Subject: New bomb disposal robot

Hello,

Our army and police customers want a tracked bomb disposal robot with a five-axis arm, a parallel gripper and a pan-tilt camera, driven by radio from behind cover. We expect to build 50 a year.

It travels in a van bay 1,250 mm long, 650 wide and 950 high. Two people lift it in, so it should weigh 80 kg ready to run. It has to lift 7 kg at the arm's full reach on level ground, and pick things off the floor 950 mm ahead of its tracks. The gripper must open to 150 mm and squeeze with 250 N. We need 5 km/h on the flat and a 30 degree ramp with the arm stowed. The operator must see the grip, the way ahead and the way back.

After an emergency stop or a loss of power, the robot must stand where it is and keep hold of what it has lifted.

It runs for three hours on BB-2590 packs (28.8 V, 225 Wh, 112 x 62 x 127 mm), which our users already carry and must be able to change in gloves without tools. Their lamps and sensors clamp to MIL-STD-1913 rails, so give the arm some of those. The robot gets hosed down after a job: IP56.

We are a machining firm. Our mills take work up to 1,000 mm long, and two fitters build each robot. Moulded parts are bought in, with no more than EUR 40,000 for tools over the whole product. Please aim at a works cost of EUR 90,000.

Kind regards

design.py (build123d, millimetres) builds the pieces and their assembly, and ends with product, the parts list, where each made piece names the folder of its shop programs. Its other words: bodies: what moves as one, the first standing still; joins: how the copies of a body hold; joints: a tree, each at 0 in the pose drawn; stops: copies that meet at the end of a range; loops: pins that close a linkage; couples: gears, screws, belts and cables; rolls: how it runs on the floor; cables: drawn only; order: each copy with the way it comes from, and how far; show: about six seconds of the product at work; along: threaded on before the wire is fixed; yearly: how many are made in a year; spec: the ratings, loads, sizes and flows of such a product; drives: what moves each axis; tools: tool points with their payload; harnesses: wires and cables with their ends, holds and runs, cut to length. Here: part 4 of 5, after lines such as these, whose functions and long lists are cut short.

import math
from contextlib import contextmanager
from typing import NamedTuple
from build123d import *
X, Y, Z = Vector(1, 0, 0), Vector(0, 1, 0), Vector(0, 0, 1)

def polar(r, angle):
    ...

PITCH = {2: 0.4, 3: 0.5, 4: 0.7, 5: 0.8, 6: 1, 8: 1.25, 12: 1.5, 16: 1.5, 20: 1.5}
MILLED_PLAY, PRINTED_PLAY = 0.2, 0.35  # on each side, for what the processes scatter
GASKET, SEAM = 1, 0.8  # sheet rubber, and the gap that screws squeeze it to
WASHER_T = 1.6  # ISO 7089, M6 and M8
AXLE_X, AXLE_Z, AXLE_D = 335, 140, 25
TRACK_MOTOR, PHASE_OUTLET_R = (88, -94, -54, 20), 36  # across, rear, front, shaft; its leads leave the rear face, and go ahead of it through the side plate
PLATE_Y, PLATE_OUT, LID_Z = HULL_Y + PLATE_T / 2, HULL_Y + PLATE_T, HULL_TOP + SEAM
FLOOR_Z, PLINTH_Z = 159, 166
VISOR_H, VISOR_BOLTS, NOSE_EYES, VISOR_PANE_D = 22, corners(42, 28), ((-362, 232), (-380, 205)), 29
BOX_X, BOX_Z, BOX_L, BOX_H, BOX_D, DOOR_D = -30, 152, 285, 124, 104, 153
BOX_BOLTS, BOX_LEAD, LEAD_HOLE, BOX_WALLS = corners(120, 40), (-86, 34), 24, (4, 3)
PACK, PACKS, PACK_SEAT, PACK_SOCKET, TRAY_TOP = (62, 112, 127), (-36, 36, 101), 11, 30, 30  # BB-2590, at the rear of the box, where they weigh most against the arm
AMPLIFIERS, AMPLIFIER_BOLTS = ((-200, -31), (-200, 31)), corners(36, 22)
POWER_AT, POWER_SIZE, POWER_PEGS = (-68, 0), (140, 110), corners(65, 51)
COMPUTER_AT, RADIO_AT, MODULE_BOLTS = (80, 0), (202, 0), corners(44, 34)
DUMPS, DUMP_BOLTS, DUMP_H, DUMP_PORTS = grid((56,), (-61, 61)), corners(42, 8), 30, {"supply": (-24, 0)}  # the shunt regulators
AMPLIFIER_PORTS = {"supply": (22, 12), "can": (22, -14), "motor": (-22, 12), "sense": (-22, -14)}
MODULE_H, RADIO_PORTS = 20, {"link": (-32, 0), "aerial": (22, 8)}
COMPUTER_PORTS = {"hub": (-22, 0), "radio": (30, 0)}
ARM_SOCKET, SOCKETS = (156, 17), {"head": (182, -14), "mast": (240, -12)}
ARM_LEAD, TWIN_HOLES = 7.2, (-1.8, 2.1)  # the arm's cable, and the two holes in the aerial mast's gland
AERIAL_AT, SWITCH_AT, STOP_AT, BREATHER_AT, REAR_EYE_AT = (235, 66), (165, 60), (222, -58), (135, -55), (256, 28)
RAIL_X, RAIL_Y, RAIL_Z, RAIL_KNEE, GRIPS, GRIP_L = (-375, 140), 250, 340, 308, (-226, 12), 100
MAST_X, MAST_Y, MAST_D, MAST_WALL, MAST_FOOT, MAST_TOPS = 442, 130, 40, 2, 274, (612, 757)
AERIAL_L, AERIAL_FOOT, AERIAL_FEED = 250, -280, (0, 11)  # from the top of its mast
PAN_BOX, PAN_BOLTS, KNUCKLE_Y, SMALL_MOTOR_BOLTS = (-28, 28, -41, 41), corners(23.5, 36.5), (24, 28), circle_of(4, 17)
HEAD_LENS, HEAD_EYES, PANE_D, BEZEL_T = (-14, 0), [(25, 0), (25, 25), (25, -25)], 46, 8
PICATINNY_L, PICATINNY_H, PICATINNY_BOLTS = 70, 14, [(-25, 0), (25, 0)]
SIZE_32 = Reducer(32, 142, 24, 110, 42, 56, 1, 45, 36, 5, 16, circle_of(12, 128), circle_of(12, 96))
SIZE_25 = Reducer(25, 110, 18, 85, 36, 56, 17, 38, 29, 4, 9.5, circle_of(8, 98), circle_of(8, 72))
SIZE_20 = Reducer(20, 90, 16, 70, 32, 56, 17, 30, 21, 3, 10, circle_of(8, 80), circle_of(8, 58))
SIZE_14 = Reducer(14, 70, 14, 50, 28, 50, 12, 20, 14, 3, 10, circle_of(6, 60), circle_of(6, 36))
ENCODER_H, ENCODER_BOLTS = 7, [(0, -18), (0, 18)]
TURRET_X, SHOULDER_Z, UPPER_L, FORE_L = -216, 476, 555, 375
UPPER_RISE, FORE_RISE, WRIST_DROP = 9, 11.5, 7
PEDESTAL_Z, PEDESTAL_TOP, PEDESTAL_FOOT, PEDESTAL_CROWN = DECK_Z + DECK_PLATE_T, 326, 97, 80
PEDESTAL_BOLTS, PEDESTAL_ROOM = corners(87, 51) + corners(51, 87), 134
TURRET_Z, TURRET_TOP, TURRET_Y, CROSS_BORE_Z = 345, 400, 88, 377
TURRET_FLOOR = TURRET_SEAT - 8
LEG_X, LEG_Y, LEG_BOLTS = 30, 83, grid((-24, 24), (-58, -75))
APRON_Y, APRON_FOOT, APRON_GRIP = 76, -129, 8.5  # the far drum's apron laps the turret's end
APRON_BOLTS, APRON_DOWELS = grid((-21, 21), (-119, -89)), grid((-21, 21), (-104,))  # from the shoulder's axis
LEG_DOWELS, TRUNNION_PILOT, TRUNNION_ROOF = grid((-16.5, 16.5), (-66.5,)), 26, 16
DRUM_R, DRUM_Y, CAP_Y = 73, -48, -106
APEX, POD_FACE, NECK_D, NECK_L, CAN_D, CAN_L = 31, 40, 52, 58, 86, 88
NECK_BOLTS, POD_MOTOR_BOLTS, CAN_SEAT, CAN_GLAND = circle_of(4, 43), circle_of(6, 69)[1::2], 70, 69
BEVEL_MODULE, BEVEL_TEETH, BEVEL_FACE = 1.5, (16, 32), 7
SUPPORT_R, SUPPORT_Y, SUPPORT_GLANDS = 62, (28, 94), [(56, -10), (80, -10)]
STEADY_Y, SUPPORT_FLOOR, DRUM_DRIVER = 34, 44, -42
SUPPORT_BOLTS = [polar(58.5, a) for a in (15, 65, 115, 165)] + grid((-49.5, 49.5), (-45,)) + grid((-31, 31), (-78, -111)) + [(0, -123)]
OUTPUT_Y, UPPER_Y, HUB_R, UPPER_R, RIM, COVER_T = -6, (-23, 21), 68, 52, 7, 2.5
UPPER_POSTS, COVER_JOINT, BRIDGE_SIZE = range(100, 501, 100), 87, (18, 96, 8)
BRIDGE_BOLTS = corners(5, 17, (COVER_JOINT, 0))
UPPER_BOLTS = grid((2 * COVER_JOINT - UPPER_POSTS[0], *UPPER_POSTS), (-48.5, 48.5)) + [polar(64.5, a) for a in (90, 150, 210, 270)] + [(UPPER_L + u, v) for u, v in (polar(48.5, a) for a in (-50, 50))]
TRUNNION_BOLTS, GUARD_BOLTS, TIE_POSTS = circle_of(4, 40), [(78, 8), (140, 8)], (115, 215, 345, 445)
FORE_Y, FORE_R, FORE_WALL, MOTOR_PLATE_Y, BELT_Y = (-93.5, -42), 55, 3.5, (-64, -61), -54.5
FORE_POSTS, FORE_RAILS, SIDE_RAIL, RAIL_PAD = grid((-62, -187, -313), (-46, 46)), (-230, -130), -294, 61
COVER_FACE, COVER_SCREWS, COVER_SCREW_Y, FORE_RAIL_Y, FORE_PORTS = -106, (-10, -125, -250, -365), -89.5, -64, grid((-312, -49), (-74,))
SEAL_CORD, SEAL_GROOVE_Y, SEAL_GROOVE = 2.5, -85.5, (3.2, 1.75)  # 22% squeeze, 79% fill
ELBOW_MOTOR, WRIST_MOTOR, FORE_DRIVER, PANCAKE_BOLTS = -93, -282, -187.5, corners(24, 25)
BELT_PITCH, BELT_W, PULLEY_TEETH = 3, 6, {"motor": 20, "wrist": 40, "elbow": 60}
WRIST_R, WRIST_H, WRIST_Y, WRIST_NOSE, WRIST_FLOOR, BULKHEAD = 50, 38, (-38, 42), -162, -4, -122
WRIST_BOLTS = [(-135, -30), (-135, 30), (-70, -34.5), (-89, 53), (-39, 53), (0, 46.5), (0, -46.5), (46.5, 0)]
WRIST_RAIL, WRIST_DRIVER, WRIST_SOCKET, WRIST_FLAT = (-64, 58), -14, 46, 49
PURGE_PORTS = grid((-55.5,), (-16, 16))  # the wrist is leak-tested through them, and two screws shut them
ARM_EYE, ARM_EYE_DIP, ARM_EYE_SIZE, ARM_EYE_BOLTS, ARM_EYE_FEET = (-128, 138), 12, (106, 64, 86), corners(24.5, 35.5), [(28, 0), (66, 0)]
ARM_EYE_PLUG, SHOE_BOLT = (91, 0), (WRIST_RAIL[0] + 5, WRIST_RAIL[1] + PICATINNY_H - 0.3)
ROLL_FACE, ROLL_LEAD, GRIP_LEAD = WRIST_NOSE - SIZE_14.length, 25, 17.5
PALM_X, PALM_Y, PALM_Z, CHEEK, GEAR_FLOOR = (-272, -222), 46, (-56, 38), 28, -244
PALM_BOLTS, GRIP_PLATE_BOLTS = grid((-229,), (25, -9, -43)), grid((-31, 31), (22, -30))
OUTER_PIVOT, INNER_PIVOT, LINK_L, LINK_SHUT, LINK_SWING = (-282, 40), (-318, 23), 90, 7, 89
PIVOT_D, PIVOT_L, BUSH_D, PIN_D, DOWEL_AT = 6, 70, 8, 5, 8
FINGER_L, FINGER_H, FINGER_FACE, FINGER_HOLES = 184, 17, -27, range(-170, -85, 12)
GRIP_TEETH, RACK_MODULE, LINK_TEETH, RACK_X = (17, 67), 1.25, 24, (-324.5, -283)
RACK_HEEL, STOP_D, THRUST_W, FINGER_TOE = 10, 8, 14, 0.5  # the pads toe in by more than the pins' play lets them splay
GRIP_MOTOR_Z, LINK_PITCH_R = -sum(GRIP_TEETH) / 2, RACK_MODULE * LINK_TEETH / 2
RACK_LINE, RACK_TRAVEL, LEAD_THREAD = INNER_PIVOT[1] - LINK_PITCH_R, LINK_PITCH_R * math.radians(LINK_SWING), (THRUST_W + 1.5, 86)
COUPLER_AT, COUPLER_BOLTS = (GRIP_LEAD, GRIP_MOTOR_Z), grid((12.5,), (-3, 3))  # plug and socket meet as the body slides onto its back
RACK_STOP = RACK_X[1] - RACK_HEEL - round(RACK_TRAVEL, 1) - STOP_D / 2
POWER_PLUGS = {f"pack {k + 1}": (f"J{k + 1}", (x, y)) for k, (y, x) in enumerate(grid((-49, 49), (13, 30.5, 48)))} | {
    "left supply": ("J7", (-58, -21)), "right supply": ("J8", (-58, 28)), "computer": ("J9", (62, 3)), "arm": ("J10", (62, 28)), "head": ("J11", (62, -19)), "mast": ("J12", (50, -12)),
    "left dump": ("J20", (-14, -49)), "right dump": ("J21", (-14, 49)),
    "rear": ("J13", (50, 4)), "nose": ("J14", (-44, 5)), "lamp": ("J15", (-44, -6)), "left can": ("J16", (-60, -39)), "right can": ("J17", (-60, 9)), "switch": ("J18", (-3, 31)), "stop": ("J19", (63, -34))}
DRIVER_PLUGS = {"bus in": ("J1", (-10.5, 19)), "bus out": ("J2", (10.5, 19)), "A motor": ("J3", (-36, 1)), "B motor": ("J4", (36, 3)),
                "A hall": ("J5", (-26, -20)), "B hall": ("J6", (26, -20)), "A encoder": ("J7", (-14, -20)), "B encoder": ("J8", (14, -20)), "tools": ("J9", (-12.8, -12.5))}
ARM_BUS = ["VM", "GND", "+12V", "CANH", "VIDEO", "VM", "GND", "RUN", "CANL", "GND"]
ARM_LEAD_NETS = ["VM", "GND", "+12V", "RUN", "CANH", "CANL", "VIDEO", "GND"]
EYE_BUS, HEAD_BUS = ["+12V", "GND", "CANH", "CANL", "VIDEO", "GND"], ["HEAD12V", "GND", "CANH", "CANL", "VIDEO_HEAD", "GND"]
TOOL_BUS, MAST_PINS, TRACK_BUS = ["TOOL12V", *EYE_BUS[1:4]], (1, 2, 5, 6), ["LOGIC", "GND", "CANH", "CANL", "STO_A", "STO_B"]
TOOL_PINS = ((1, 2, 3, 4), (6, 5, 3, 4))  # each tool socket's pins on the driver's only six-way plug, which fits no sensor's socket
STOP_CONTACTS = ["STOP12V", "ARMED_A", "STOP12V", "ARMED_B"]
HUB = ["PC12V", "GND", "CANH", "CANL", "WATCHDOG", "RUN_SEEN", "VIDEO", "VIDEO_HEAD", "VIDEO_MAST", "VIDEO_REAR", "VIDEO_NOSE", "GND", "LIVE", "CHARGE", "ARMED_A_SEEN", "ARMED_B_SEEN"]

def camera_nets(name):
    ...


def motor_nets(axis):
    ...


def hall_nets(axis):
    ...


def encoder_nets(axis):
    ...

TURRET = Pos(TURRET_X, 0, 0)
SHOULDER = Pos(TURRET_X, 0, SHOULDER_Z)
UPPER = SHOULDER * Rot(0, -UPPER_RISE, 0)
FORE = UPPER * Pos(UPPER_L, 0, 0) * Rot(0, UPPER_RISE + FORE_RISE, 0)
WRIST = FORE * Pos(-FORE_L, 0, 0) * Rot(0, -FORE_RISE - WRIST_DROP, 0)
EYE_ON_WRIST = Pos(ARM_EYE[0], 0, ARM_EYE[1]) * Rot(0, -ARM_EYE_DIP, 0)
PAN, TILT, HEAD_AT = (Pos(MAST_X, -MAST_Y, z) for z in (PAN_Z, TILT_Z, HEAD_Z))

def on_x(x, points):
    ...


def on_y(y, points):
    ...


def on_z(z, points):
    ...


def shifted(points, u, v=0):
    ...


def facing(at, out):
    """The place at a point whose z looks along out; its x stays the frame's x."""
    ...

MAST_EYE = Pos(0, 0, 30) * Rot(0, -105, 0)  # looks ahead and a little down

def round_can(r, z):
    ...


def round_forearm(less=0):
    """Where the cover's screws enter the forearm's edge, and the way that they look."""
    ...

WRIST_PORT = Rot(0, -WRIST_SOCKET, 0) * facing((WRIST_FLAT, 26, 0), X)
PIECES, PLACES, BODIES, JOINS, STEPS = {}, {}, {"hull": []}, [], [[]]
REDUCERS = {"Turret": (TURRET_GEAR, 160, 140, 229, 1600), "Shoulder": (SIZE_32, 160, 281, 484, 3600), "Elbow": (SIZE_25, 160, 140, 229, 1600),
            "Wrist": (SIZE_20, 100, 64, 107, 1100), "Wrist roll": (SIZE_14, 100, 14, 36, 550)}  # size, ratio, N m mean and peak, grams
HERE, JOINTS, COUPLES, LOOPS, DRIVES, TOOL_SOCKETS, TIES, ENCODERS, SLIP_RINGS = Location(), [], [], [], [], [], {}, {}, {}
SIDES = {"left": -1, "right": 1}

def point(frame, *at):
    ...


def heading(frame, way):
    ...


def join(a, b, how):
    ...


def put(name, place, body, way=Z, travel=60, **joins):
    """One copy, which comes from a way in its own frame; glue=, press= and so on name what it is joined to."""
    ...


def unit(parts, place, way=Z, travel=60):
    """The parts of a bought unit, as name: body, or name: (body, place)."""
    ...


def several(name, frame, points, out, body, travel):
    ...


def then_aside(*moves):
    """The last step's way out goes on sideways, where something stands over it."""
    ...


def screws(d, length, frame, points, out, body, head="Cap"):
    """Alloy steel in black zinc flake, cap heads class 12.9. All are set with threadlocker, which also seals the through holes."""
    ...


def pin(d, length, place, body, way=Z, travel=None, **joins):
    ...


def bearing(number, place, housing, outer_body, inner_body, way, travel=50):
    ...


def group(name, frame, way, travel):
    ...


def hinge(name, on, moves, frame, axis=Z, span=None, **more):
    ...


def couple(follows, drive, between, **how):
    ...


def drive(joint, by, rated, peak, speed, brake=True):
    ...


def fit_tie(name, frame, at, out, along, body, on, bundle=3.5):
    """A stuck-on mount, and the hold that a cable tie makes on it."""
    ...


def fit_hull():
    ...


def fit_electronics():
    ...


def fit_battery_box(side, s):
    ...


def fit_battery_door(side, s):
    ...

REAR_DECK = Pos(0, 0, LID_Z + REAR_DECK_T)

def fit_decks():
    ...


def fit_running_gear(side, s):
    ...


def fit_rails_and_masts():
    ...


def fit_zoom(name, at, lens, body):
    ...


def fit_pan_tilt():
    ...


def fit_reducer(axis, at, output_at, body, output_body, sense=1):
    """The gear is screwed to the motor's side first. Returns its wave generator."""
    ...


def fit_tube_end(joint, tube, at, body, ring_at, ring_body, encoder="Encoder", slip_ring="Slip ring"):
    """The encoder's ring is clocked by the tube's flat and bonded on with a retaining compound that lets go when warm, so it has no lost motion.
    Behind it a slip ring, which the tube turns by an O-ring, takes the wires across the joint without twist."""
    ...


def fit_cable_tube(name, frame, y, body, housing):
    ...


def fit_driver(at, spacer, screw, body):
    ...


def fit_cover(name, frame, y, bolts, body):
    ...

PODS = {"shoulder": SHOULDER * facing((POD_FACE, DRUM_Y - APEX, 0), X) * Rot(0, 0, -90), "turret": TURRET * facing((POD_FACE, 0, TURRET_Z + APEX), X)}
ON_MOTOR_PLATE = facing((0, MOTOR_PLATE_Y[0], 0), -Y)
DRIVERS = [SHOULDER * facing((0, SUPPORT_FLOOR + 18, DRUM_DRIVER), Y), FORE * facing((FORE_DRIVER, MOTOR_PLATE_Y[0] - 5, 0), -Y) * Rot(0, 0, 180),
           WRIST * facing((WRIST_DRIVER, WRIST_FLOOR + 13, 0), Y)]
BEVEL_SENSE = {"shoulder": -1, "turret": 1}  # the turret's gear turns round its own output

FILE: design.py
def fit_pod(name, wheel, speed):
    at = PODS[name]
    motor_at = at * Pos(0, 0, CAN_SEAT + 9)
    put("Motor neck", at, "turret")
    screws(4, 60, at, on_z(52, NECK_BOLTS), Z, "turret")
    with group(f"{name} motor", at, Z, 110):
        motor = unit({"Pod gearmotor": "turret", "Pod shaft": f"{name} pinion", "Pod brake": "turret", "Pod encoder": "turret"}, motor_at)
        pinion = put("Bevel pinion", at * Pos(0, 0, -POD_FACE), f"{name} pinion", -Z, 30, glue=motor[1])
    screws(3, 8, motor_at, on_z(3, POD_MOTOR_BOLTS), Z, "turret")
    with group(f"{name} can", at, Z, 90):
        put("Motor can", at * Pos(0, 0, CAN_SEAT), "turret")
        put("Gland", at * facing((CAN_D / 2, 0, CAN_SEAT + CAN_GLAND), X), "turret", Z, 20)
    for spot, out in round_can(CAN_D / 2, CAN_SEAT + 4.5):
        screws(3, 10, at, [spot], out, "turret", "Button")
    hinge(f"{name} pinion", "turret", f"{name} pinion", at)
    couple(f"{name} pinion", f"{name} input", [pinion, wheel], ratio=-BEVEL_SENSE[name] * BEVEL_TEETH[1] / BEVEL_TEETH[0])
    drive(name, motor[:2], *REDUCERS[name.title()][2:4], speed)


def fit_bevel_reducer(axis, at, output_at, output_body):
    name = axis.lower()
    with group(f"{name} gear", at, Z, 60):
        wave = fit_reducer(axis, at, output_at, "turret", output_body, BEVEL_SENSE[name])
        ring_screws = STEPS[-1].pop()
        stub = put(f"{axis} stub", at, f"{name} input", -Z, 30, press=wave)
        wheel = put("Bevel wheel", at * Pos(0, 0, -APEX), f"{name} input", -Z, 30, glue=stub)
    STEPS[-1].append(ring_screws)
    return wheel


def fit_arm_base():
    with group("arm base", HERE, Z, 80):
        put("Shoulder housing", SHOULDER, "turret")
        gear_at = facing((0, DRUM_Y, 0), Y)
        fit_pod("shoulder", fit_bevel_reducer("Shoulder", SHOULDER * gear_at, UPPER * gear_at, "upper arm"), 14)
        with group("turret", HERE, -Z, 60):
            turret = put("Turret body", TURRET, "turret")
            tube = put("Turret tube", TURRET, "turret", Z, 120, press=turret)
            gear_at = TURRET * facing((0, 0, TURRET_Z), -Z)
            fit_pod("turret", fit_bevel_reducer("Turret", gear_at, gear_at, "hull"), 16.5)
        for at in LEG_DOWELS:  # two dowels line each drum up with the shoulder's axis
            pin(5, 20, TURRET * Pos(*at, TURRET_TOP - 3), "turret", -Z, 70, press=turret)
        screws(6, 35, TURRET, on_z(TURRET_Z + 32, LEG_BOLTS), -Z, "turret")
        for at in on_y(APRON_Y - 2, APRON_DOWELS):
            pin(5, 20, SHOULDER * facing(at, Y), "turret", press=turret)
        with group("links", HERE, Y, 22):
            fit_forearm()
            fit_upper_arm()
        then_aside([0, 0, 300])
        trunnion = fit_trunnion()
        with group("support", HERE, Y, 70):
            support = put("Shoulder support", SHOULDER, "turret")
            join(bearing("6903", SHOULDER * facing((0, STEADY_Y, 0), Y), support, "turret", "upper arm", -Z), trunnion, "press")
            put("Steady seal", SHOULDER * facing((0, SUPPORT_Y[0], 0), Y), "turret", -Z, 20, press=support)
            several("Gland", SHOULDER, on_x(SUPPORT_R, SUPPORT_GLANDS), X, "turret", 20)
        screws(6, 20, SHOULDER, on_y(APRON_Y + APRON_GRIP, APRON_BOLTS), Y, "turret")
        on_floor = facing((0, SUPPORT_FLOOR, 0), Y)
        fit_tube_end("shoulder", trunnion, SHOULDER * on_floor, "turret", UPPER * on_floor, "upper arm")
        fit_driver(DRIVERS[0], 18, 25, "turret")
        with group("pedestal", HERE, -Z, 70):
            pedestal = put("Pedestal", TURRET, "hull")
            put("Turret seal", TURRET * Pos(0, 0, TURRET_Z - 8), "hull", press=pedestal)
            put("Wide gland", TURRET * facing((PEDESTAL_CROWN - 6, 0, PEDESTAL_Z + 20), X), "hull", Z, 40)
        screws(4, 16, TURRET, on_z(TURRET_FLOOR, SIZE_25.output_bolts), -Z, "hull")
        under = TURRET * facing((0, 0, TURRET_FLOOR), -Z)
        fit_tube_end("turret", tube, under, "hull", under, "turret")
    for at in on_z(PEDESTAL_Z + 8, PEDESTAL_BOLTS):
        screws(6, 25, TURRET, [at], Z, "hull")
    put("Turret plug", TURRET * facing((0, -TURRET_Y, CROSS_BORE_Z), -Y), "turret", Z, 20, press=turret)
    fit_cover("Support", SHOULDER, SUPPORT_Y[1], SUPPORT_BOLTS, "turret")
    fit_upper_cover("Upper arm cover", 1)
    hinge("turret", "hull", "turret", TURRET * Pos(0, 0, TURRET_Z), Z, [-170, 170])
    hinge("shoulder", "turret", "upper arm", SHOULDER, -Y, [0, 180])  # beyond 70 the elbow must be open, or the fingers meet the nose
    hinge("elbow", "upper arm", "forearm", FORE, Y, [0, 210], after={"shoulder": 60})  # the arm leaves its stowed pose first


def fit_forearm():
    put("Forearm", FORE, "forearm")
    stages = (("Elbow", 0, ELBOW_MOTOR, UPPER * Pos(UPPER_L, 0, 0), "upper arm", -1, 16.5), ("Wrist", -FORE_L, WRIST_MOTOR, WRIST, "wrist", 1, 25))
    pulleys, belts = {}, {}
    for axis, x, motor_x, output_at, output_body, sense, *_ in stages:
        gear_at = facing((0, FORE_Y[1], 0), Y)
        wave = fit_reducer(axis, FORE * Pos(x, 0, 0) * gear_at, output_at * gear_at, "forearm", output_body, sense)
        pulleys[axis] = put(f"{axis} pulley", FORE * facing((x, BELT_Y, 0), -Y), f"{axis.lower()} input", glue=wave)
        belts[axis] = put(f"{axis} belt", FORE * facing((x, BELT_Y + BELT_W / 2, 0), -Y) * Rot(0, 0, 180 * (motor_x < x)), "forearm", "wound")
    put("Motor plate", FORE * facing((0, MOTOR_PLATE_Y[1], 0), -Y), "forearm")
    screws(3, 8, FORE, on_y(MOTOR_PLATE_Y[0], FORE_POSTS), -Y, "forearm")
    for axis, x, motor_x, _, _, sense, speed in stages:
        name, at = axis.lower(), FORE * facing((motor_x, MOTOR_PLATE_Y[0], 0), -Y)
        with group(f"{name} motor", at, Z, 60):
            motor = unit({"Pancake motor": "forearm", "Pancake rotor": f"{name} rotor", "Pancake brake": "forearm"}, at)
            pulley = put("Motor pulley", FORE * facing((motor_x, BELT_Y, 0), -Y), f"{name} rotor", -Z, 20, glue=motor[1])
        screws(3, 6, at, on_z(3, PANCAKE_BOLTS), Z, "forearm")
        for kind, z, bundle in (("bus", -41, 3.5), ("encoder", 41, 2)):
            fit_tie(f"{name} {kind}", FORE, (motor_x, MOTOR_PLATE_Y[0], z), -Y, X, "forearm", "Motor plate-1", bundle)
        hinge(f"{name} rotor", "forearm", f"{name} rotor", at, Z * -sense)
        couple(f"{name} rotor", f"{name} input", [pulley, pulleys[axis]], belt=belts[axis])
        drive(name, motor[:2], *REDUCERS[axis][2:4], speed)
    TOOL_SOCKETS.extend(several("Tool socket", FORE, on_z(FORE_R, FORE_PORTS), Z, "forearm", 20))
    fit_driver(DRIVERS[1], 5, 10, "forearm")


def fit_upper_arm():
    with group("upper arm", HERE, Y, 90):
        arm = put("Upper arm", UPPER, "upper arm")
        for name, x in (("Shoulder seal", 0), ("Elbow seal", UPPER_L)):
            put(name, UPPER * facing((x, UPPER_Y[0] + 6, 0), -Y), "upper arm", press=arm)
        tube = fit_cable_tube("Cable tube", UPPER * Pos(UPPER_L, 0, 0), 0, "upper arm", arm)
        put("Stow guard", UPPER * Pos(0, 0, UPPER_R), "upper arm", Z, 20)
        screws(3, 10, UPPER, on_z(UPPER_R + 4, GUARD_BOLTS), Z, "upper arm")
        for k, x in enumerate(TIE_POSTS):
            fit_tie(f"upper {k}", UPPER, (x, UPPER_Y[0] + 4, 0), Y, X, "upper arm", arm)
    screws(4, 16, UPPER, on_y(0, shifted(SIZE_25.output_bolts, UPPER_L)), Y, "upper arm")
    fit_tube_end("elbow", tube, FORE * ON_MOTOR_PLATE, "forearm", UPPER * Pos(UPPER_L, 0, 0) * ON_MOTOR_PLATE, "upper arm")


def fit_upper_cover(name, side):
    face = UPPER_Y[1] + SEAM + COVER_T
    put(name, UPPER * facing((0, face, 0), -Y), "upper arm", -Z)
    for length, bolts in ((10, UPPER_BOLTS), (8, BRIDGE_BOLTS)):
        screws(3, length, UPPER, on_y(face, [(x, z) for x, z in bolts if side * (x - COVER_JOINT) > 0]), Y, "upper arm", "Button")


def fit_trunnion():
    screws(5, 16, UPPER, on_y(0, SIZE_32.output_bolts), Y, "upper arm")
    with group("trunnion", HERE, Y, 80):
        trunnion = put("Shoulder trunnion", UPPER * facing((0, 0, 0), Y), "upper arm")
        put("Shaft grommet", UPPER * facing((0, TRUNNION_ROOF, 0), -Y), "upper arm", Z, 10, press=trunnion)
    screws(4, 10, UPPER, on_y(5, TRUNNION_BOLTS), Y, "upper arm")
    put("Trunnion seal", UPPER * facing((0, UPPER_Y[1] + SEAM - 1.2, 0), Y), "upper arm")
    put("Cover bridge", UPPER * facing((0, UPPER_Y[1] - BRIDGE_SIZE[2], 0), Y), "upper arm")
    put("Upper arm gasket", UPPER * facing((0, UPPER_Y[1] + GASKET, 0), -Y), "upper arm", -Z)
    fit_upper_cover("Trunnion cover", -1)
    return trunnion


def fit_accessory_rail(at, body, screw=12):
    put("Accessory rail", at, body, Z, 20)
    screws(4, screw, at, on_z(PICATINNY_H - 8.5, PICATINNY_BOLTS), Z, body)


def fit_wrist():
    gear_at = WRIST * facing((WRIST_NOSE, 0, 0), -X)
    with group("wrist", HERE, Y, 90):
        housing = put("Wrist housing", WRIST, "wrist")
        put("Wrist seal", WRIST * facing((0, WRIST_Y[0] + 6, 0), -Y), "wrist", press=housing)
        tube = fit_cable_tube("Wrist tube", WRIST, WRIST_FLOOR, "wrist", housing)
        screws(4, 10, WRIST, on_y(WRIST_Y[0], PURGE_PORTS), -Y, "wrist", "Button")
        race = bearing("6803", WRIST * facing((BULKHEAD - 1, 0, 0), -X), housing, "wrist", "wrist roll input", Z)
        inner = [unit({fixed: "wrist", moving: "wrist roll input"}, gear_at) for fixed, moving in (("Roll brake", "Roll brake hub"), ("Roll stator", "Roll rotor"))]
        with group("roll gear", gear_at, Z, 60):
            wave = fit_reducer("Wrist roll", gear_at, gear_at, "wrist", "gripper")
            ring_screws = STEPS[-1].pop()
            shaft = put("Roll shaft", gear_at, "wrist roll input", -Z, 20, press=wave)
        STEPS[-1].append(ring_screws)
        join(shaft, race, "press")
        for fixed, moving in inner:
            join(fixed, housing, "glue")
            join(moving, shaft, "glue")
        collar_at, behind = WRIST * facing((ROLL_FACE, 0, 0), -X), WRIST * facing((BULKHEAD, 0, 0), X)
        with group("roll collar", collar_at, Z, 90):
            roll_tube = put("Roll tube", collar_at, "gripper", -Z, 30, press=put("Roll collar", collar_at, "gripper"))
        put("Gripper back", WRIST, "gripper", -X)
        screws(3, 40, WRIST, on_x(PALM_X[1], SIZE_14.output_bolts), -X, "gripper")
        fit_tube_end("wrist roll", roll_tube, behind, "wrist", behind, "gripper", "Roll encoder", "Roll slip ring")
        fit_accessory_rail(WRIST * Pos(WRIST_RAIL[0], 0, WRIST_RAIL[1]), "wrist")
    screws(3, 12, WRIST, on_y(WRIST_FLOOR, SIZE_20.output_bolts), Y, "wrist")
    fit_tube_end("wrist", tube, FORE * Pos(-FORE_L, 0, 0) * ON_MOTOR_PLATE, "forearm", WRIST * ON_MOTOR_PLATE, "wrist")
    fit_tie("wrist", WRIST, (0, WRIST_FLOOR, -20), Y, Z, "wrist", housing)
    fit_driver(DRIVERS[2], 13, 20, "wrist")
    socket = put("Socket", WRIST * WRIST_PORT, "wrist", Z, 20)
    fit_cover("Wrist", WRIST, WRIST_Y[1], WRIST_BOLTS, "wrist")
    with group("forearm cover", FORE, -Y, 60):
        cover = put("Forearm cover", FORE, "forearm")
        put("Forearm seal", FORE * facing((0, SEAL_GROOVE_Y + SEAL_GROOVE[0] / 2, 0), Y), "forearm", Z, 20, snap=cover)
    for at, out in round_forearm():
        screws(3, 8, FORE, [at], out, "forearm")
    for at, tool_socket in zip(on_z(FORE_R, FORE_PORTS), TOOL_SOCKETS):
        put("Port cap", FORE * Pos(at), "forearm", Z, 20, press=tool_socket)
    for x in FORE_RAILS:
        fit_accessory_rail(FORE * Pos(x, FORE_RAIL_Y, RAIL_PAD), "forearm")
    fit_accessory_rail(FORE * facing((SIDE_RAIL, COVER_FACE, 0), -Y), "forearm", 10)
    eye = WRIST * EYE_ON_WRIST
    face = eye * facing((0, 0, 0), -X)
    with group("arm camera", WRIST, -X, 90):
        put("Arm camera shell", eye, "wrist")
        put("Camera elbow", eye * facing((*ARM_EYE_PLUG, -ARM_EYE_SIZE[2] / 2), -Z), "wrist", Z, 20)
        with group("arm optics", face, Z, 90):
            fit_zoom("Arm camera bezel", face, (0, 0), "wrist")
        screws(3, 12, face, on_z(BEZEL_T - 2, ARM_EYE_BOLTS), Z, "wrist")
        shoe = put("Camera shoe", WRIST, "wrist", -EYE_ON_WRIST.z_axis.direction)
        put("Insert", WRIST * facing(*on_y(18, [SHOE_BOLT]), Y), "wrist", Z, 15, press=shoe)  # pressed in hot, so that its knurl melts in
        screws(4, 12, eye, on_z(-ARM_EYE_SIZE[2] / 2 - 7, ARM_EYE_FEET), -Z, "wrist")
    put("Shoe screw", WRIST * facing(*on_y(-18, [SHOE_BOLT]), -Y), "wrist", Z, 40)
    join(shoe, "Accessory rail-1", "clamp")
    put("Plug", WRIST * WRIST_PORT, "wrist", Z, 20, press=socket)  # its coupling nut screws on
    straight = FORE_RISE + WRIST_DROP
    hinge("wrist", "forearm", "wrist", WRIST, Y, [straight - 90, straight + 90], after={"elbow": 60})
    hinge("wrist roll", "wrist", "gripper", gear_at)
    drive("wrist roll", inner[1], *REDUCERS["Wrist roll"][2:4], 60)


def fit_coupler(name, x, out):
    at = WRIST * facing((x, *COUPLER_AT), out)
    put(name, at, "gripper", Z, 20)
    screws(2, 6, at, on_z(3, COUPLER_BOLTS), Z, "gripper")


def fit_gripper():
    fit_coupler("Gripper plug", PALM_X[1], -X)
    fit_tie("palm", WRIST, (PALM_X[1], GRIP_LEAD, -20), -X, Z, "gripper", "Gripper back-1", 3)
    screw_at, motor_at = (WRIST * facing((GEAR_FLOOR, 0, z), -X) for z in (0, GRIP_MOTOR_Z))
    with group("gripper", WRIST, -X, 60):
        palm = put("Gripper body", WRIST, "gripper")
        race = bearing("3200", screw_at, palm, "gripper", "lead screw", -Z)
        screw = put("Lead screw", screw_at, "lead screw", -Z, 120, press=race)
        put("Washer M8", screw_at * Pos(0, 0, THRUST_W), "lead screw", Z, 90)
        put("Lock nut", screw_at * Pos(0, 0, THRUST_W + WASHER_T), "lead screw", Z, 90)
        with group("grip motor", WRIST, X, 100):
            put("Grip motor plate", WRIST * facing((GEAR_FLOOR, 0, 0), X), "gripper")
            motor = unit({"Grip gearmotor": "gripper", "Grip shaft": "grip pinion"}, motor_at)
            screws(2, 6, motor_at, on_z(-2, SMALL_MOTOR_BOLTS), -Z, "gripper")
            pinion = put("Grip pinion", motor_at * Pos(0, 0, -10.5), "grip pinion", -Z, glue=motor[1])
            fit_coupler("Gripper socket", GEAR_FLOOR + 2, X)
        screws(3, 6, WRIST, on_x(GEAR_FLOOR + 2, GRIP_PLATE_BOLTS), X, "gripper")
        gear = put("Screw gear", screw_at * Pos(0, 0, -10), "lead screw", -Z, press=screw)
        rack = put("Rack nut", WRIST, "rack", -X)
        for s in SIDES.values():
            pin(STOP_D, 14, WRIST * Pos(RACK_STOP, 0, s * (CHEEK + 3)), "gripper", Z * s, 40, press=palm)
        JOINTS.append({"name": "grip", "type": "slide", "on": "gripper", "moves": "rack", "at": point(WRIST, RACK_X[1], 0, 0), "axis": heading(WRIST, -X), "range": [0, round(RACK_TRAVEL, 1)]})
        for side, s in SIDES.items():
            half = WRIST * Rot(90 - 90 * s, 0, 0)
            inner, outer = (half * Pos(*at) * Rot(0, 0, LINK_SHUT) for at in (INNER_PIVOT, OUTER_PIVOT))
            inner_tip, outer_tip = (at * Pos(-LINK_L, 0) * Rot(0, 0, -LINK_SHUT) for at in (inner, outer))
            with group(f"{side} finger", half, Y, 60):
                link = put("Inner link", inner, f"{side} inner link")
                with group(f"{side} pinion", half, X, 40):
                    sector = put("Link pinion", half * Pos(*INNER_PIVOT, -10), f"{side} inner link")
                    put("Pinion bush", half * Pos(*INNER_PIVOT, -10), f"{side} inner link", press=sector)
                pin(PIN_D, 55, inner * Pos(-DOWEL_AT, 0), f"{side} inner link", press=link)
                join(BODIES[f"{side} inner link"][-1], sector, "press")
                finger = put("Finger", outer_tip, f"{side} finger", Y)
                pin(PIN_D, 55, inner_tip, f"{side} inner link", press=link)
                pin(PIN_D, 55, outer_tip, f"{side} outer link", press=put("Outer link", outer, f"{side} outer link", Y))
                put("Finger pad", outer_tip * Pos(-FINGER_L, FINGER_FACE) * Rot(0, 0, FINGER_TOE) * facing((FINGER_L, 0, 0), -Y), f"{side} finger", glue=finger)
            for at in (inner, outer):
                pin(PIVOT_D, PIVOT_L, at, "gripper", Z * s, press=palm)
            hinge(f"{side} inner link", "gripper", f"{side} inner link", inner, -Z)
            hinge(f"{side} outer link", "gripper", f"{side} outer link", outer, -Z)
            hinge(f"{side} finger", f"{side} inner link", f"{side} finger", inner_tip)
            LOOPS.append({"between": [f"{side} finger", f"{side} outer link"], "at": point(outer_tip), "axis": heading(outer_tip, Z)})
            couple(f"{side} inner link", "grip", [sector, rack], ratio=LINK_SWING / RACK_TRAVEL)
    for s in SIDES.values():
        screws(3, 10, WRIST, on_y(s * PALM_Y, PALM_BOLTS), Y * s, "gripper", "Button")
    hinge("lead screw", "gripper", "lead screw", screw_at)
    hinge("grip pinion", "gripper", "grip pinion", motor_at)
    couple("lead screw", "grip", [screw, rack], ratio=-360 / PITCH[8])
    couple("grip pinion", "lead screw", [pinion, gear], ratio=-GRIP_TEETH[1] / GRIP_TEETH[0])
    drive("grip", motor, 3600, 4500, 4.2, brake=False)  # at the rack: 300 N on each finger, which part at up to 50 mm/s unloaded


fit_hull()
fit_electronics()
for side, s in SIDES.items():
    fit_battery_box(side, s)
fit_decks()
for side, s in SIDES.items():
    fit_battery_door(side, s)
    fit_running_gear(side, s)
fit_arm_base()
fit_wrist()
fit_gripper()
fit_rails_and_masts()
fit_pan_tilt()
for k, at in enumerate(SOCKETS.values()):
    put("Plug", REAR_DECK * Pos(*at), "hull", Z, 20, press=f"Socket-{k + 1}")  # its coupling nut screws on
    then_aside([0, 0, 110])
put("Arm plug", REAR_DECK * Pos(*ARM_SOCKET), "hull", Z, 20, press="Arm socket-1")
then_aside([0, 0, 110])


# ================================================================ wiring
# Rails:  VBAT  28.8 V (24 to 33.6), 60 A from six packs, each behind a 10 A fuse and an ideal diode. Above 35 V two shunt regulators (a 15 A fuse each) burn what the drives give back:
#         1100 W for 10 s, against 1056 W at the sprockets in a stop from full speed at rated torque, and 400 W on a long descent, against 260 W on 30 degrees at 1 m/s.
#         LOGIC (1 A fuse) is VBAT behind the main switch; it keeps the track amplifiers and their sensors awake through a stop.
#         12 V, 5 A from the power board's converter behind the main switch, fused for the computer and radio (2.5 A), the arm's camera (1 A),
#         the head (2 A), the hull's cameras (1 A) and the stop circuit (0.25 A). Every fuse sits in a holder under the hatch.
#         The tool sockets take the forearm driver's own 12 V through a 0.4 A electronic fuse that resets itself: a shorted tool blows nothing, and leaves the camera on.
#         VM_LEFT and VM_RIGHT (23 A, fused at 30, AWG12) and the arm's VM (13 A, fused at 15, two AWG18) each pass a MOSFET switch that ramps up in 40 ms.
#         Each joint driver makes its own 12 V and 3.3 V.
# Stop:   two channels, each a contact of the stop button in series with a watchdog switch; either stops every drive and drops its brake.
#         A opens the three MOSFET switches, by a net that never leaves the board, and takes STO_A from the amplifiers.
#         B takes STO_B from the amplifiers, and RUN from the gate on each joint bridge. Each line leaves through a diode, so none can feed another.
#         The computer reads both contacts, RUN and LIVE, and won't start again if they disagree. The head, with its two 10 W servos, stays on with the cameras.
# CAN:    one line from the arm's zoom block to the head's, which terminate it; computer, amplifiers and tool sockets hang on short stubs.
# Tracks: each motor, brake and encoder hangs on its amplifier ("motor" and "sense" leads), which takes no more than 28 A from its rail: 90 N m up to half speed.
#         It gives back no more than 15 A. Hall sensors commutate it from standstill, so that it builds up torque before the brake lifts.
# Arm:    one bus of VM, 12 V, RUN, a twisted CAN pair and a video pair runs from the deck through a slip ring and a hollow shaft at each joint.
#         Driver in the drum: shoulder (A) and turret (B); in the forearm: elbow (A), wrist (B) and both tool sockets; in the wrist: roll (A), and the gripper (B) through the roll slip ring and a blind-mate plug.
#         A shunt under each bridge holds its motor to the gear's peak: turret 4.4 A, shoulder 9.3, elbow 8.3, wrist 8.9, roll 4.5, gripper 2.6, or less for a light grip.
#         Each axis has a "motor" lead (phases and brake), a "hall" lead and an "encoder" lead; the gripper has neither brake nor encoder, and finds its zero
#         on its open stop at low current. The arm camera hangs on the bus's end.
# Head:   12 V, CAN and video pass the pan slip ring to both servo motors and the zoom block, which feeds the thermal camera and the lamps.
HARNESSES = []
IN_FOREARM, IN_DRUM, IN_WRIST = (f"Joint driver-{k}" for k in (1, 2, 3))
THIN, LIGHT, POWER = ("AWG28 PTFE", 0.1), ("AWG26 PTFE", 0.9), ("AWG20 PTFE", 5.4)
COLOURS = ["red", "black", "yellow", "green", "blue", "white", "grey", "brown", "orange", "violet", "pink", "black", "white", "grey", "yellow", "green"]
MOTOR_WIRES, HEAD_WIRES = [POWER] * 3 + [LIGHT] * 2, [LIGHT, LIGHT]


def end(copy, frame, at, out, by="lead", row=None, **more):
    return {"on": copy, "by": by, "at": point(frame, *at), "out": heading(frame, out.normalized()), **({"row": heading(frame, row)} if row else {}), **more}


def on_power(name):
    return {"board": "Power board-1", "ref": POWER_PLUGS[name][0], "keyed": "by its lead's length and a marker sleeve", **({"amps": 8.5} if name == "arm" else {})}


def on_driver(board, name):
    """The crimped contacts are threaded first, and snapped into their housing at the board."""
    return {"board": board, "ref": DRIVER_PLUGS[name][0], "keyed": "by its lead's length and a marker sleeve", "fitted_in_place": True, **({"amps": 8.5} if "bus" in name else {"amps": 7} if "motor" in name else {})}


def on_module(copy, at, port, by, height=MODULE_H):
    return end(copy, Pos(*at, PLINTH_Z), (*port, height), Z, by, Y, keyed="by its lead's length")


def on_plug(k, socket, frame):
    """A plug that is wired once its cable is through the gland."""
    return end(f"Socket-{socket}", frame, (0, 0, 42), Z, "M12 8", drawn=f"Plug-{k}", keyed="by a colour ring; all have one order of pins", fitted_in_place=True)


def under_deck(copy, at, depth=10):
    return end(copy, REAR_DECK, (*at, -depth), -Z)


def gland(k, name="Gland", aside=0):
    return {"by": f"{name}-{k}", "at": point(PLACES[name][k - 1], aside, 0, 7), "along": heading(PLACES[name][k - 1], Z)}


def tied_early(name):
    """A tie that is closed as soon as its mount is on, while a hand still reaches it."""
    return TIES[name] | {"after": TIES[name]["tie"]}


def breakout(frame, at, along):
    return {"at": point(frame, *at), "along": heading(frame, along)}


def via(frame, *points):
    return [point(frame, *at) for at in points]


def wires(nets, a="a", b="b", sizes=(), first=(1, 1), to=None):
    """One wire a net, pin for pin, or to the pins named; those after the given sizes are thin."""
    return [[net, f"{a}.{first[0] + k}", f"{b}.{to[k] if to else first[1] + k}", f"{size} {COLOURS[k]}", amps] for k, (net, (size, amps)) in enumerate(zip(nets, [*sizes, *[THIN] * len(nets)]))]


def cable(kind, d, nets, a, b, sizes=(), pins=range(1, 9)):
    return {"kind": kind, "d": d, "from": a, "to": b, "cores": [[net, str(pins[k]), str(k + 1), f"{COLOURS[k]} {size.split()[0]}", amps] for k, (net, _, _, size, amps) in enumerate(wires(nets, sizes=sizes))]}


def supply(net, a, b, size, amps):
    """On an XT30 or XT60, pin 1 at the chamfered end is minus."""
    return [["GND", f"{a}.1", f"{b}.1", f"{size} black", amps], [net, f"{a}.2", f"{b}.2", f"{size} red", amps]]


def arm_bus(a="a", b="b", more=()):
    """The conductors of the arm's bus; its Micro-Fit plugs have the AWG18 contacts, of 8.5 A."""
    single = {1: ("AWG18 PTFE red", 6.5), 2: ("AWG18 PTFE black", 6.5), 3: ("AWG26 PTFE yellow", 0.9), 6: ("AWG18 PTFE red", 6.5), 7: ("AWG18 PTFE black", 6.5), 8: ("AWG28 PTFE orange", 0.1)}
    pairs = [{"kind": "2x0.08 twisted pair robot cable", "d": 1.5, "from": a, "to": b, "cores": [[ARM_BUS[k - 1], str(k), str(k), colour, 0.1] for k, colour in pair]}
             for pair in (((4, "green"), (9, "blue")), ((5, "white"), (10, "grey")))]
    return {"wires": [*([ARM_BUS[k - 1], f"{a}.{k}", f"{b}.{k}", *wire] for k, wire in single.items()), *more], "cables": pairs}


def harness(name, after, ends, runs, holds=None, **conductors):
    HARNESSES.append({"name": name, "after": after, "ends": ends, "holds": holds or {}, "runs": runs, **conductors})


def lead(name, after, a, length, way, b, nets, sizes=(), cover=None):
    run = ["a", length, *way, "b"]
    harness(name, after, {"a": a, "b": b}, [{"via": run, "cover": cover} if cover else run], wires=wires(nets, sizes=sizes))

def wire_side(k, side, s):
    here = lambda *points: [[x, s * y, z] for x, y, z in points]
    bush = BOX_X + BOX_LEAD[0]
    ends, runs, pairs = {}, [["box", 175, *here((bush, 135, 186), (bush, 95, 186), (bush + 10, 78, 194)), "tub"]], []
    ways = [here((-102, 262, 194)), here((-30, 270, 200), (-64, 270, 200), (-104, 258, 200)), here((35, 271, 205), (-54, 271, 205), (-104, 262, 204))]
    for j, (x, way, inside, onward) in enumerate(zip(PACKS, ways, (105, 170, 240), (70, 80, 95))):
        n = 3 * k + j + 1
        u, v = polar(13, 150)
        ends |= {f"pack{n}": end(f"Battery plug-{n}", HERE, (BOX_X + x + u, s * 270, BOX_Z - PRINTED_PLAY + PACK_SOCKET + v), Vector(u, 0, v)), f"inlet{n}": on_power(f"pack {n}")}
        runs += [[f"pack{n}", inside, *way, "box"], ["tub", onward, *here((-58, 78, 210), (POWER_AT[0] + POWER_PLUGS[f"pack {n}"][1][0] - 3, 58, 211)), f"inlet{n}"]]
        pairs += supply(f"PACK{n}", f"pack{n}", f"inlet{n}", "AWG16 PTFE", 10)
    harness(f"{side} packs", "Battery plug-6", ends, runs, {"box": TIES[f"{side} box"], "tub": TIES[f"{side} tub"]}, wires=pairs)

    amplifier = lambda port, by: on_module(f"Track amplifier-{k + 1}", AMPLIFIERS[k], AMPLIFIER_PORTS[port], by)
    y, heavy, after = AMPLIFIERS[k][1], [("AWG12 PTFE", 20)] * 3, "Battery plug-6"
    on_drive = lambda name, r, out: end(f"{name}-{k + 1}", Pos(-AXLE_X, s * out, AXLE_Z) * Rot(0, -55, 0), (r, 0, 0), X, row=Y)
    harness(f"{side} track supply", after, {"a": on_power(f"{side} supply"), "b": amplifier("supply", "XT60")}, [["a", 90, [-152, y + 8, 224], "b"]], wires=supply(f"VM_{side.upper()}", "a", "b", "AWG12 PTFE", 28))
    lead(f"{side} track bus", after, on_power(f"{side} can"), 80, [[-155, y - 14, 203]], amplifier("can", "JST GH 6"), TRACK_BUS, [("AWG26 PTFE", 0.2)] * 2, "twisted")
    outlet = end(f"Track stator-{k + 1}", HERE, (-AXLE_X, s * (PLATE_OUT + TRACK_MOTOR[1]), AXLE_Z + PHASE_OUTLET_R), Y * -s, row=X)
    lead(f"{side} track motor", after, amplifier("motor", "MR60"), 160, [[-242, y + 12, 222], *here((-270, 30, 208), (-305, 16, 192), (-326, 16, 181))], outlet, ["U", "V", "W"], heavy)
    harness(f"{side} track sense", after, {"amplifier": amplifier("sense", "Micro-Fit 2x5"), "encoder": on_drive("Track encoder", 20, 13.5), "brake": on_drive("Track brake", 28, 26)},
            [["amplifier", 85, [-238, y - 12, 203], [-258, s * 24, 182], "sill"], ["sill", 55, "encoder"], ["sill", 45, "brake"]], {"sill": TIES[f"{side} sill"]},
            wires=wires(["+5V", "GND", "A", "B", "INDEX", "H1", "H2", "H3"], "amplifier", "encoder") + wires(["BRAKE+", "BRAKE-"], "amplifier", "brake", [LIGHT] * 2, (9, 1)))
    harness(f"{side} shunt regulator", after, {"a": on_power(f"{side} dump"), "b": on_module(f"Shunt regulator-{k + 1}", DUMPS[k], DUMP_PORTS["supply"], "XT30", DUMP_H)},
            [["a", 100, *here((-76, 62, 200), (-55, 72, 178)), "tie", 110, *here((0, 72, 182), (16, 63, 221)), "b"]], {"tie": TIES[f"{side} dump"]}, wires=supply(f"DUMP_{side.upper()}", "a", "b", "AWG16 PTFE", 6))


def wire_hull():
    after, (eye, lamp) = "Battery plug-6", NOSE_EYES
    harness("nose", after, {"eye": end("Drive camera-1", HERE, (eye[0] + 22, 0, eye[1]), X), "lamp": end("Lamp-1", HERE, (lamp[0] + 22, 0, lamp[1]), X), "video": on_power("nose"), "light": on_power("lamp")},
            [["eye", 75, [-331, 0, 224], [-320, 0, 213], "sill"], ["lamp", 85, "sill"], ["sill", 90, "tie"],
             ["tie", 105, [-130, 0, 194], "video"], ["tie", 110, [-130, -6, 194], "light"]], {"sill": TIES["nose sill"], "tie": TIES["nose"]},
            wires=wires(camera_nets("nose"), "eye", "video") + wires(["AUX", "GND"], "lamp", "light"))
    lead("computer", after, on_power("computer"), 95, [[26, 2, 214]], on_module("Computer-1", COMPUTER_AT, COMPUTER_PORTS["hub"], "Micro-Fit 2x8"), HUB, [("AWG22 PTFE", 2.2)] * 2)
    lead("radio", after, on_module("Computer-1", COMPUTER_AT, COMPUTER_PORTS["radio"], "JST GH 6"), 75, [[140, 0, 201]], on_module("Radio-1", RADIO_AT, RADIO_PORTS["link"], "JST GH 6"),
         ["PC12V", "GND", "TX+", "TX-", "RX+", "RX-"], HEAD_WIRES, "twisted")
    harness("aerial tail", after, {"radio": end("Radio-1", Pos(*RADIO_AT, PLINTH_Z), (*RADIO_PORTS["aerial"], MODULE_H), Z, "U.FL", X, exit=[0, 1, 0]), "deck": under_deck("Aerial socket-1", AERIAL_AT, 12)},
            [["radio", 125, [220, 50, 182], [226, 78, 185], [234, 72, 205], "deck"]], cables=[{"kind": "coax", "d": 1.4, "from": "radio", "to": "deck"}])
    panel_leads = {"left": [("head", under_deck("Socket-1", SOCKETS["head"]), HEAD_BUS, HEAD_WIRES, 110, 135),
                            ("mast", under_deck("Socket-2", SOCKETS["mast"]), camera_nets("mast"), (), 125, 115),
                            ("stop", under_deck("Stop button-1", STOP_AT, 18), STOP_CONTACTS, [("AWG26 PTFE", 0.1)] * 4, 110, 100)],
                   "right": [("arm", under_deck("Arm socket-1", ARM_SOCKET), (), (), 105, 120),
                             ("rear", under_deck("Rear camera-1", REAR_EYE_AT), camera_nets("rear"), (), 130, 115),
                             ("switch", under_deck("Main switch-1", SWITCH_AT, 18), ["VSWITCH", "VON"], [("AWG22 PTFE", 2.5)] * 2, 160, 125)]}
    for side, s in SIDES.items():
        ends, runs, all_wires = {}, [["tie", 105, "radio"]], []
        for name, far, nets, sizes, near_length, far_length in panel_leads[side]:
            ends |= {name: on_power(name), f"{name}_deck": far}
            x, y, _ = far["at"]
            runs += [[name, near_length, [10, s * 27, 204], "tie"], ["radio" if x > RADIO_AT[0] else "tie", far_length, [x, y + s * 6, 197], f"{name}_deck"]]
            all_wires += wires(nets, name, f"{name}_deck", sizes, to=MAST_PINS if name == "mast" else None)
        harness(f"{side} deck", after, ends, runs, {"tie": TIES[f"{side} deck"], "radio": TIES[f"{side} radio"]}, **arm_bus("arm", "arm_deck", all_wires) if "arm" in ends else {"wires": all_wires})


def wire_masts():
    after, plugs = "Arm plug-1", {name: on_plug(k + 2, k + 1, REAR_DECK * Pos(*at)) for k, (name, at) in enumerate(SOCKETS.items())}
    harness("arm lead", after, {"deck": end("Arm socket-1", REAR_DECK, (*ARM_SOCKET, 52), Z, "M17 8", drawn="Arm plug-1", fitted_in_place=True),
                                "ring": end(SLIP_RINGS["turret"][0], TURRET, (11, 0, TURRET_FLOOR - 20), X, "solder", Y, pitch=1.8, after="@turret slip ring")},
            [["deck", 165, [162, 30, 330], [178, 68, 328], "rail", 310, [60, 85, 284], [-55, 20, 284], "gland", 72, "ring"]],
            {"rail": {"by": "tape", "on": "Lifting rail-2", "at": [RAIL_X[1], 102, 303], "along": [-1, 0, 0]}, "gland": gland(1, "Wide gland")}, cables=[cable("8x0.14 twisted-pair hybrid PUR cable", ARM_LEAD, ARM_LEAD_NETS, "deck", "ring", [("AWG14", 13)] * 2 + [LIGHT])])
    harness("head lead", after, {"deck": plugs["head"], "ring": end("Pan slip ring-1", PAN, (0, 0, -1), -Z, pitch=1.5)},
            [["deck", 340, [200, -14, 328], [255, -20, 322], [335, -45, 258], "gland", 400, [MAST_X + 4, -MAST_Y - 4, MAST_FOOT + 20], "ring"]],
            {"gland": gland(5)}, cables=[cable("6x0.14 PUR cable", 4.8, HEAD_BUS, "deck", "ring", HEAD_WIRES)])
    top = Pos(MAST_X, MAST_Y, MAST_TOPS[1])
    harness("aerial", "Mast sleeve-1", {"socket": end("Aerial socket-1", REAR_DECK, (*AERIAL_AT, 14), Z, "BNC", fitted_in_place=True), "aerial": end("Aerial-1", top, (*AERIAL_FEED, AERIAL_FOOT), -Z, "SMA", fitted_in_place=True)},
            [["socket", 255, [265, 66, 310], [325, 60, 255], [375, 70, 252], "gland", 290, [MAST_X, MAST_Y + 4, MAST_FOOT + 20], "aerial"]], {"gland": gland(1, "Twin gland", TWIN_HOLES[1])},
            cables=[{"kind": "coax", "d": 2.5, "from": "socket", "to": "aerial"}])
    harness("mast camera", "Mast sleeve-1", {"deck": plugs["mast"] | {"after": "Plug-3"}, "eye": end("Drive camera-2", top * MAST_EYE, (0, 0, 13), -Z)},
            [["deck", 285, [275, -10, 312], [330, 20, 250], [375, 62, 245], "gland", 610, [MAST_X + 8, MAST_Y + 2, MAST_FOOT + 20], *via(top, (0, 0, AERIAL_FOOT - 10), (0, 0, AERIAL_FOOT + AERIAL_L), (10, 0, 10)), "eye"]],
            {"gland": gland(1, "Twin gland", TWIN_HOLES[0])}, cables=[cable("4x0.08 screened PUR cable", 3.2, camera_nets("mast"), "deck", "eye", pins=MAST_PINS)])


def wire_turret():
    after, ring_z = "@turret slip ring", TURRET_FLOOR - ENCODER_H
    lead("turret encoder", after, end(ENCODERS["turret"], TURRET, (-14, 0, ring_z + 3), -X, row=Y), 45, via(TURRET, (-28, 0, ring_z - 7)),
         end(SLIP_RINGS["turret"][0], TURRET, (-11, 0, ring_z - 17), -X, "solder", Y), encoder_nets("B"))
    harness("turret", after, {"ring": end(SLIP_RINGS["turret"][1], TURRET, (0, 0, ring_z + 6), Z, pitch=0.6), "bus": on_driver(IN_DRUM, "bus in"), "encoder": on_driver(IN_DRUM, "B encoder")},
            [["ring", 175, *via(TURRET, (0, 0, 366), (0, 12, 379), (0, 70, 375), (0, 85, 384)), "fork"],
             ["fork", 32, *via(SHOULDER, (-5, 90, -70)), "bus"], ["fork", 75, *via(SHOULDER, (0, 82, -60), (3, 78, -40), (11, 79, -28)), "encoder"]],
            {"fork": breakout(SHOULDER, (0, 87, -84), Z)}, **arm_bus("ring", "bus", wires(encoder_nets("B"), "ring", "encoder", first=(len(ARM_BUS) + 1, 1))))
    lead("shoulder encoder", after, end(ENCODERS["shoulder"], SHOULDER, (-14, SUPPORT_FLOOR + 3.5, 0), -X, row=Z), 65, via(SHOULDER, (-26, 54, -5), (-22, 72, -11), (-17, 79, -16)), on_driver(IN_DRUM, "A encoder"), encoder_nets("A"))
    on_can = {"by": "tape", "on": "Motor can-2", **breakout(TURRET, (132, 0, TURRET_Z + APEX + CAN_D / 2 + 2.4), Y)}  # keeps the lead under the stowed arm
    pods = (("shoulder", "A", [135, *via(TURRET, (166, -75, 392), (141, -55, 402), (133, -25, 418)), "tape", 100, *via(TURRET, (128, 32, 428), (116, 48, 450))], {"tape": on_can}, [(30, 58, 16), (0, 62, 28), (-36, 76, 16)], (190, 170)),
            ("turret", "B", [195, *via(TURRET, (171, 88, 390), (141, 88, 445))], {}, [(36, 84, -10)], (80, 60)))
    for k, (name, axis, outside, holds, inside, lengths) in enumerate(pods):
        harness(f"{name} motor", after, {"pod": end(f"Pod encoder-{k + 1}", PODS[name], (18, 0, CAN_SEAT + CAN_GLAND), X, pitch=0.8), "motor": on_driver(IN_DRUM, f"{axis} motor"), "hall": on_driver(IN_DRUM, f"{axis} hall")},
                [["pod", 33, "can"], {"via": ["can", *outside, "drum"], "cover": "sleeve"},
                 ["drum", lengths[0], *via(SHOULDER, *inside), "motor"], ["drum", lengths[1], *via(SHOULDER, *inside), "hall"]], {"can": gland(k + 1), "drum": gland(k + 3), **holds},
                wires=wires(motor_nets(axis), "pod", "motor", MOTOR_WIRES) + wires(hall_nets(axis), "pod", "hall", first=(6, 1)))


def on_slip_ring(joint, frame, y, out):
    """Its tags are soldered on the bench."""
    return end(SLIP_RINGS[joint][0], frame, (11 * out.X, y, 0), out, "solder", Y, pitch=1.8, after=f"@{joint} slip ring")


def wire_links():
    """No wire of the bus moves: each stretch lies within one link. The leads of the shoulder's and the elbow's slip rings meet at a plug in the upper arm."""
    joint = sum(TIE_POSTS[1:3]) / 2
    inline = lambda out, **more: end("Upper arm-1", UPPER, (joint, UPPER_Y[0] + 7.6, 0), out, "Micro-Fit 2x5", Z, fitted_in_place=True, amps=8.5, **more)
    harness("drum", IN_DRUM, {"a": on_driver(IN_DRUM, "bus out"), "b": on_slip_ring("shoulder", SHOULDER, 68, -X)},
            [["a", 115, *via(SHOULDER, (4, 89, -48), (-2, 88, -30), (-22, 87, -8), (-32, 76, 0)), "b"]], **arm_bus())
    harness("shoulder", IN_DRUM, {"a": end(SLIP_RINGS["shoulder"][1], UPPER, (0, SUPPORT_FLOOR + 1, 0), -Y, pitch=0.6), "b": inline(-X, mates="elbow.b")},
            [["a", 150, *via(UPPER, (0, 20, 0), (15, 10, 0), (60, 9, 0), (87, -4, 0)), "root", 105, "tie", 60, "b"]], {"root": TIES["upper 0"], "tie": TIES["upper 1"]}, **arm_bus())
    harness("elbow", IN_DRUM, {"a": end(SLIP_RINGS["elbow"][1], UPPER, (UPPER_L, MOTOR_PLATE_Y[0] - 1, 0), Y, pitch=0.6), "b": inline(X)},
            [["a", 195, *via(UPPER, (UPPER_L, -2, 0), (540, 13, 0), (495, 8, 0)), "tip", 105, "tie", 60, "b"]], {"tip": TIES["upper 3"], "tie": TIES["upper 2"]}, **arm_bus())
    for name, plug, x, s in (("elbow", "bus in", 0, -1), ("wrist", "bus out", -FORE_L, 1)):
        here = lambda *points: via(FORE, *((x + s * u, y, z) for u, y, z in points))
        harness(f"forearm {plug}", f"@{name} slip ring", {"a": on_slip_ring(name, FORE * Pos(x, 0, 0), -86, X * s), "b": on_driver(IN_FOREARM, plug)},
                [["a", 105, *here((35, -84, -12), (58, -75, -37)), "tie", 110, *here((140, -82, -36), (165, -94, -24)), "b"]], {"tie": TIES[f"{name} bus"]}, **arm_bus())
    harness("wrist", IN_WRIST, {"a": end(SLIP_RINGS["wrist"][1], WRIST, (0, MOTOR_PLATE_Y[0] - 1, 0), Y, pitch=0.6), "b": on_driver(IN_WRIST, "bus in")},
            [["a", 85, *via(WRIST, (0, -6, 0)), "wrist", 65, *via(WRIST, (-3, 10, -34), (-12, 32, -31)), "b"]], {"wrist": tied_early("wrist")}, **arm_bus())
    ends, runs, leads = {"tools": on_driver(IN_FOREARM, "tools")}, [], []
    for k, (name, axis, s) in enumerate((("elbow", "A", 1), ("wrist", "B", -1))):
        middle, after = FORE * Pos(FORE_DRIVER, 0, 0), IN_FOREARM
        here = lambda *points: via(middle, *((s * x, y, z) for x, y, z in points))
        on_motor = lambda angle: end(f"Pancake motor-{k + 1}", middle * Pos(s * (ELBOW_MOTOR - FORE_DRIVER), -79, 0) * Rot(0, s * angle, 0), (-s * 29, 0, 0), X * -s, row=Z)
        lead(f"{name} motor", after, on_motor(-12), 50, here((48, -94, -3)), on_driver(IN_FOREARM, f"{axis} motor"), motor_nets(axis), MOTOR_WIRES)
        lead(f"{name} hall", after, on_motor(20), 65, here((40, -87, 17)), on_driver(IN_FOREARM, f"{axis} hall"), hall_nets(axis))
        ends |= {name: end(ENCODERS[name], middle, (s * (FORE_L / 2 - 14), MOTOR_PLATE_Y[0] - 3.5, 0), X * -s, row=Z), f"{name}_plug": on_driver(IN_FOREARM, f"{axis} encoder"),
                 f"{name}_tool": end(TOOL_SOCKETS[1 - k], FORE, (*FORE_PORTS[1 - k], FORE_R - 8), -Z, row=Y)}
        runs += [[name, 100, *here((135, -72, 36)), f"{name}_tie", 100, *here((45, -80, 35), (22, -88, 26)), f"{name}_plug"],
                 [f"{name}_tool", 55, f"{name}_tie"], [f"{name}_tie", 130, *here((45, -84, 36)), *via(middle, (6 + 6 * s, -93, 24)), "tools"]]
        leads += wires(encoder_nets(axis), name, f"{name}_plug") + wires(TOOL_BUS, f"{name}_tool", "tools", [("AWG28 PTFE", 0.3)] * 2, to=TOOL_PINS[k])
    harness("encoders and tools", "@wrist slip ring", ends, runs, {f"{name}_tie": TIES[f"{name} encoder"] for name in ("elbow", "wrist")}, wires=leads)


def wire_wrist():
    after, phases = "Socket-3", [("AWG24 PTFE", 2.2)] * 3
    harness("roll motor", after, {"stator": end("Roll stator-1", WRIST, (-146, ROLL_LEAD + 1.5, 0), X, pitch=0.7, row=Z),
                                  "brake": end("Roll brake-1", WRIST, (BULKHEAD - 6, 21.8, 0), X, "solder", Z, after="Roll brake-1"),
                                  "motor": on_driver(IN_WRIST, "A motor"), "hall": on_driver(IN_WRIST, "A hall")},
            [["stator", 55, "fork"], ["brake", 40, "fork"], ["fork", 55, *via(WRIST, (-62, 36, 0)), "motor"], ["fork", 70, *via(WRIST, (-55, 29, 18)), "hall"]],
            {"fork": breakout(WRIST, (-95, 27, 0), X)},
            wires=wires(motor_nets("A")[:3], "stator", "motor", phases) + wires(motor_nets("A")[3:], "brake", "motor", [LIGHT] * 2, (1, 4)) + wires(hall_nets("A"), "stator", "hall", first=(4, 1)))
    lead("roll encoder", after, end("Roll encoder head-1", WRIST, (BULKHEAD + 3.5, 10, 10), Y + Z), 115, via(WRIST, (-105, 19, 22), (-45, 28, 27)), on_driver(IN_WRIST, "A encoder"), encoder_nets("A"))
    harness("gripper feed", after, {"ring": end("Roll slip ring-1", WRIST, (BULKHEAD + ENCODER_H + 28, 0, 0), X), "motor": on_driver(IN_WRIST, "B motor"), "hall": on_driver(IN_WRIST, "B hall")},
            [["ring", 85, *via(WRIST, (-68, 10, 5), (-58, 27, 11)), "fork"], ["fork", 62, *via(WRIST, (12, 36, 12)), "motor"], ["fork", 45, "hall"]],
            {"fork": breakout(WRIST, (-20, 31, 11), X)}, wires=wires(motor_nets("B")[:3], "ring", "motor", phases) + wires(hall_nets("B"), "ring", "hall", first=(4, 1)))
    nets = motor_nets("B")[:3] + hall_nets("B")
    harness("gripper", TIES["palm"]["tie"], {"a": end("Roll slip ring rotor-1", WRIST, (BULKHEAD + 1, 0, 0), -X, pitch=0.8), "b": end("Gripper plug-1", WRIST, (PALM_X[1] - 5, GRIP_LEAD, GRIP_MOTOR_Z + 6), Z, "solder", Y, pitch=1)},
            [["a", 135, *via(WRIST, (-215, 0, 0), (-227, 8, -3)), "tie", 16, "b"]], {"tie": TIES["palm"]}, wires=wires(nets, sizes=phases))
    lead("grip motor", "Gripper socket-1", end("Grip gearmotor-1", WRIST, (-296, 11, GRIP_MOTOR_Z), X + Y, row=Z, pitch=1), 60, via(WRIST, (-275, *COUPLER_AT)),
         end("Gripper socket-1", WRIST, (GEAR_FLOOR + 2, *COUPLER_AT), -X, "solder", Z, pitch=1), nets, phases)
    harness("camera socket", after, {"a": end("Socket-3", WRIST * WRIST_PORT, (0, 0, -10), -Z), "b": on_driver(IN_WRIST, "bus out")}, [["a", 85, *via(WRIST, (8, 28, 14), (-12, 36, 4), (-12, 37, -10)), "b"]],
            wires=wires(EYE_BUS, sizes=HEAD_WIRES, to=(3, 2, 4, 9, 5, 10)))
    outlet = WRIST * EYE_ON_WRIST * Pos(*ARM_EYE_PLUG, -ARM_EYE_SIZE[2] / 2)
    harness("camera loop", "Plug-1", {"a": on_plug(1, 3, WRIST * WRIST_PORT), "b": end("Camera elbow-1", outlet, (30, 0, -10), X, "mould")},
            [{"via": ["a", 180, *via(WRIST, (86, 22, 102), (78, 16, 137), (46, 8, 145), (24, 3, 123)), "b"], "cover": "spiral"}], cables=[cable("6x0.14 twisted-pair PUR cable", 4.6, EYE_BUS, "a", "b", HEAD_WIRES)])
    eye = WRIST * EYE_ON_WRIST  # the lead lies in a loop behind the zoom block, and reaches it 40 outside the shell's mouth
    lead("arm camera", "Camera elbow-1", end("Camera elbow-1", outlet, (0, 0, 9), Z), 145, via(eye, (91, 18, -12), (90, 19, 20), (88, 0, 30), (88, -16, 16), (82, -5, 5)), end("Zoom camera-1", eye, (66, 0, 5), X, "JST GH 6", Y), EYE_BUS, HEAD_WIRES)
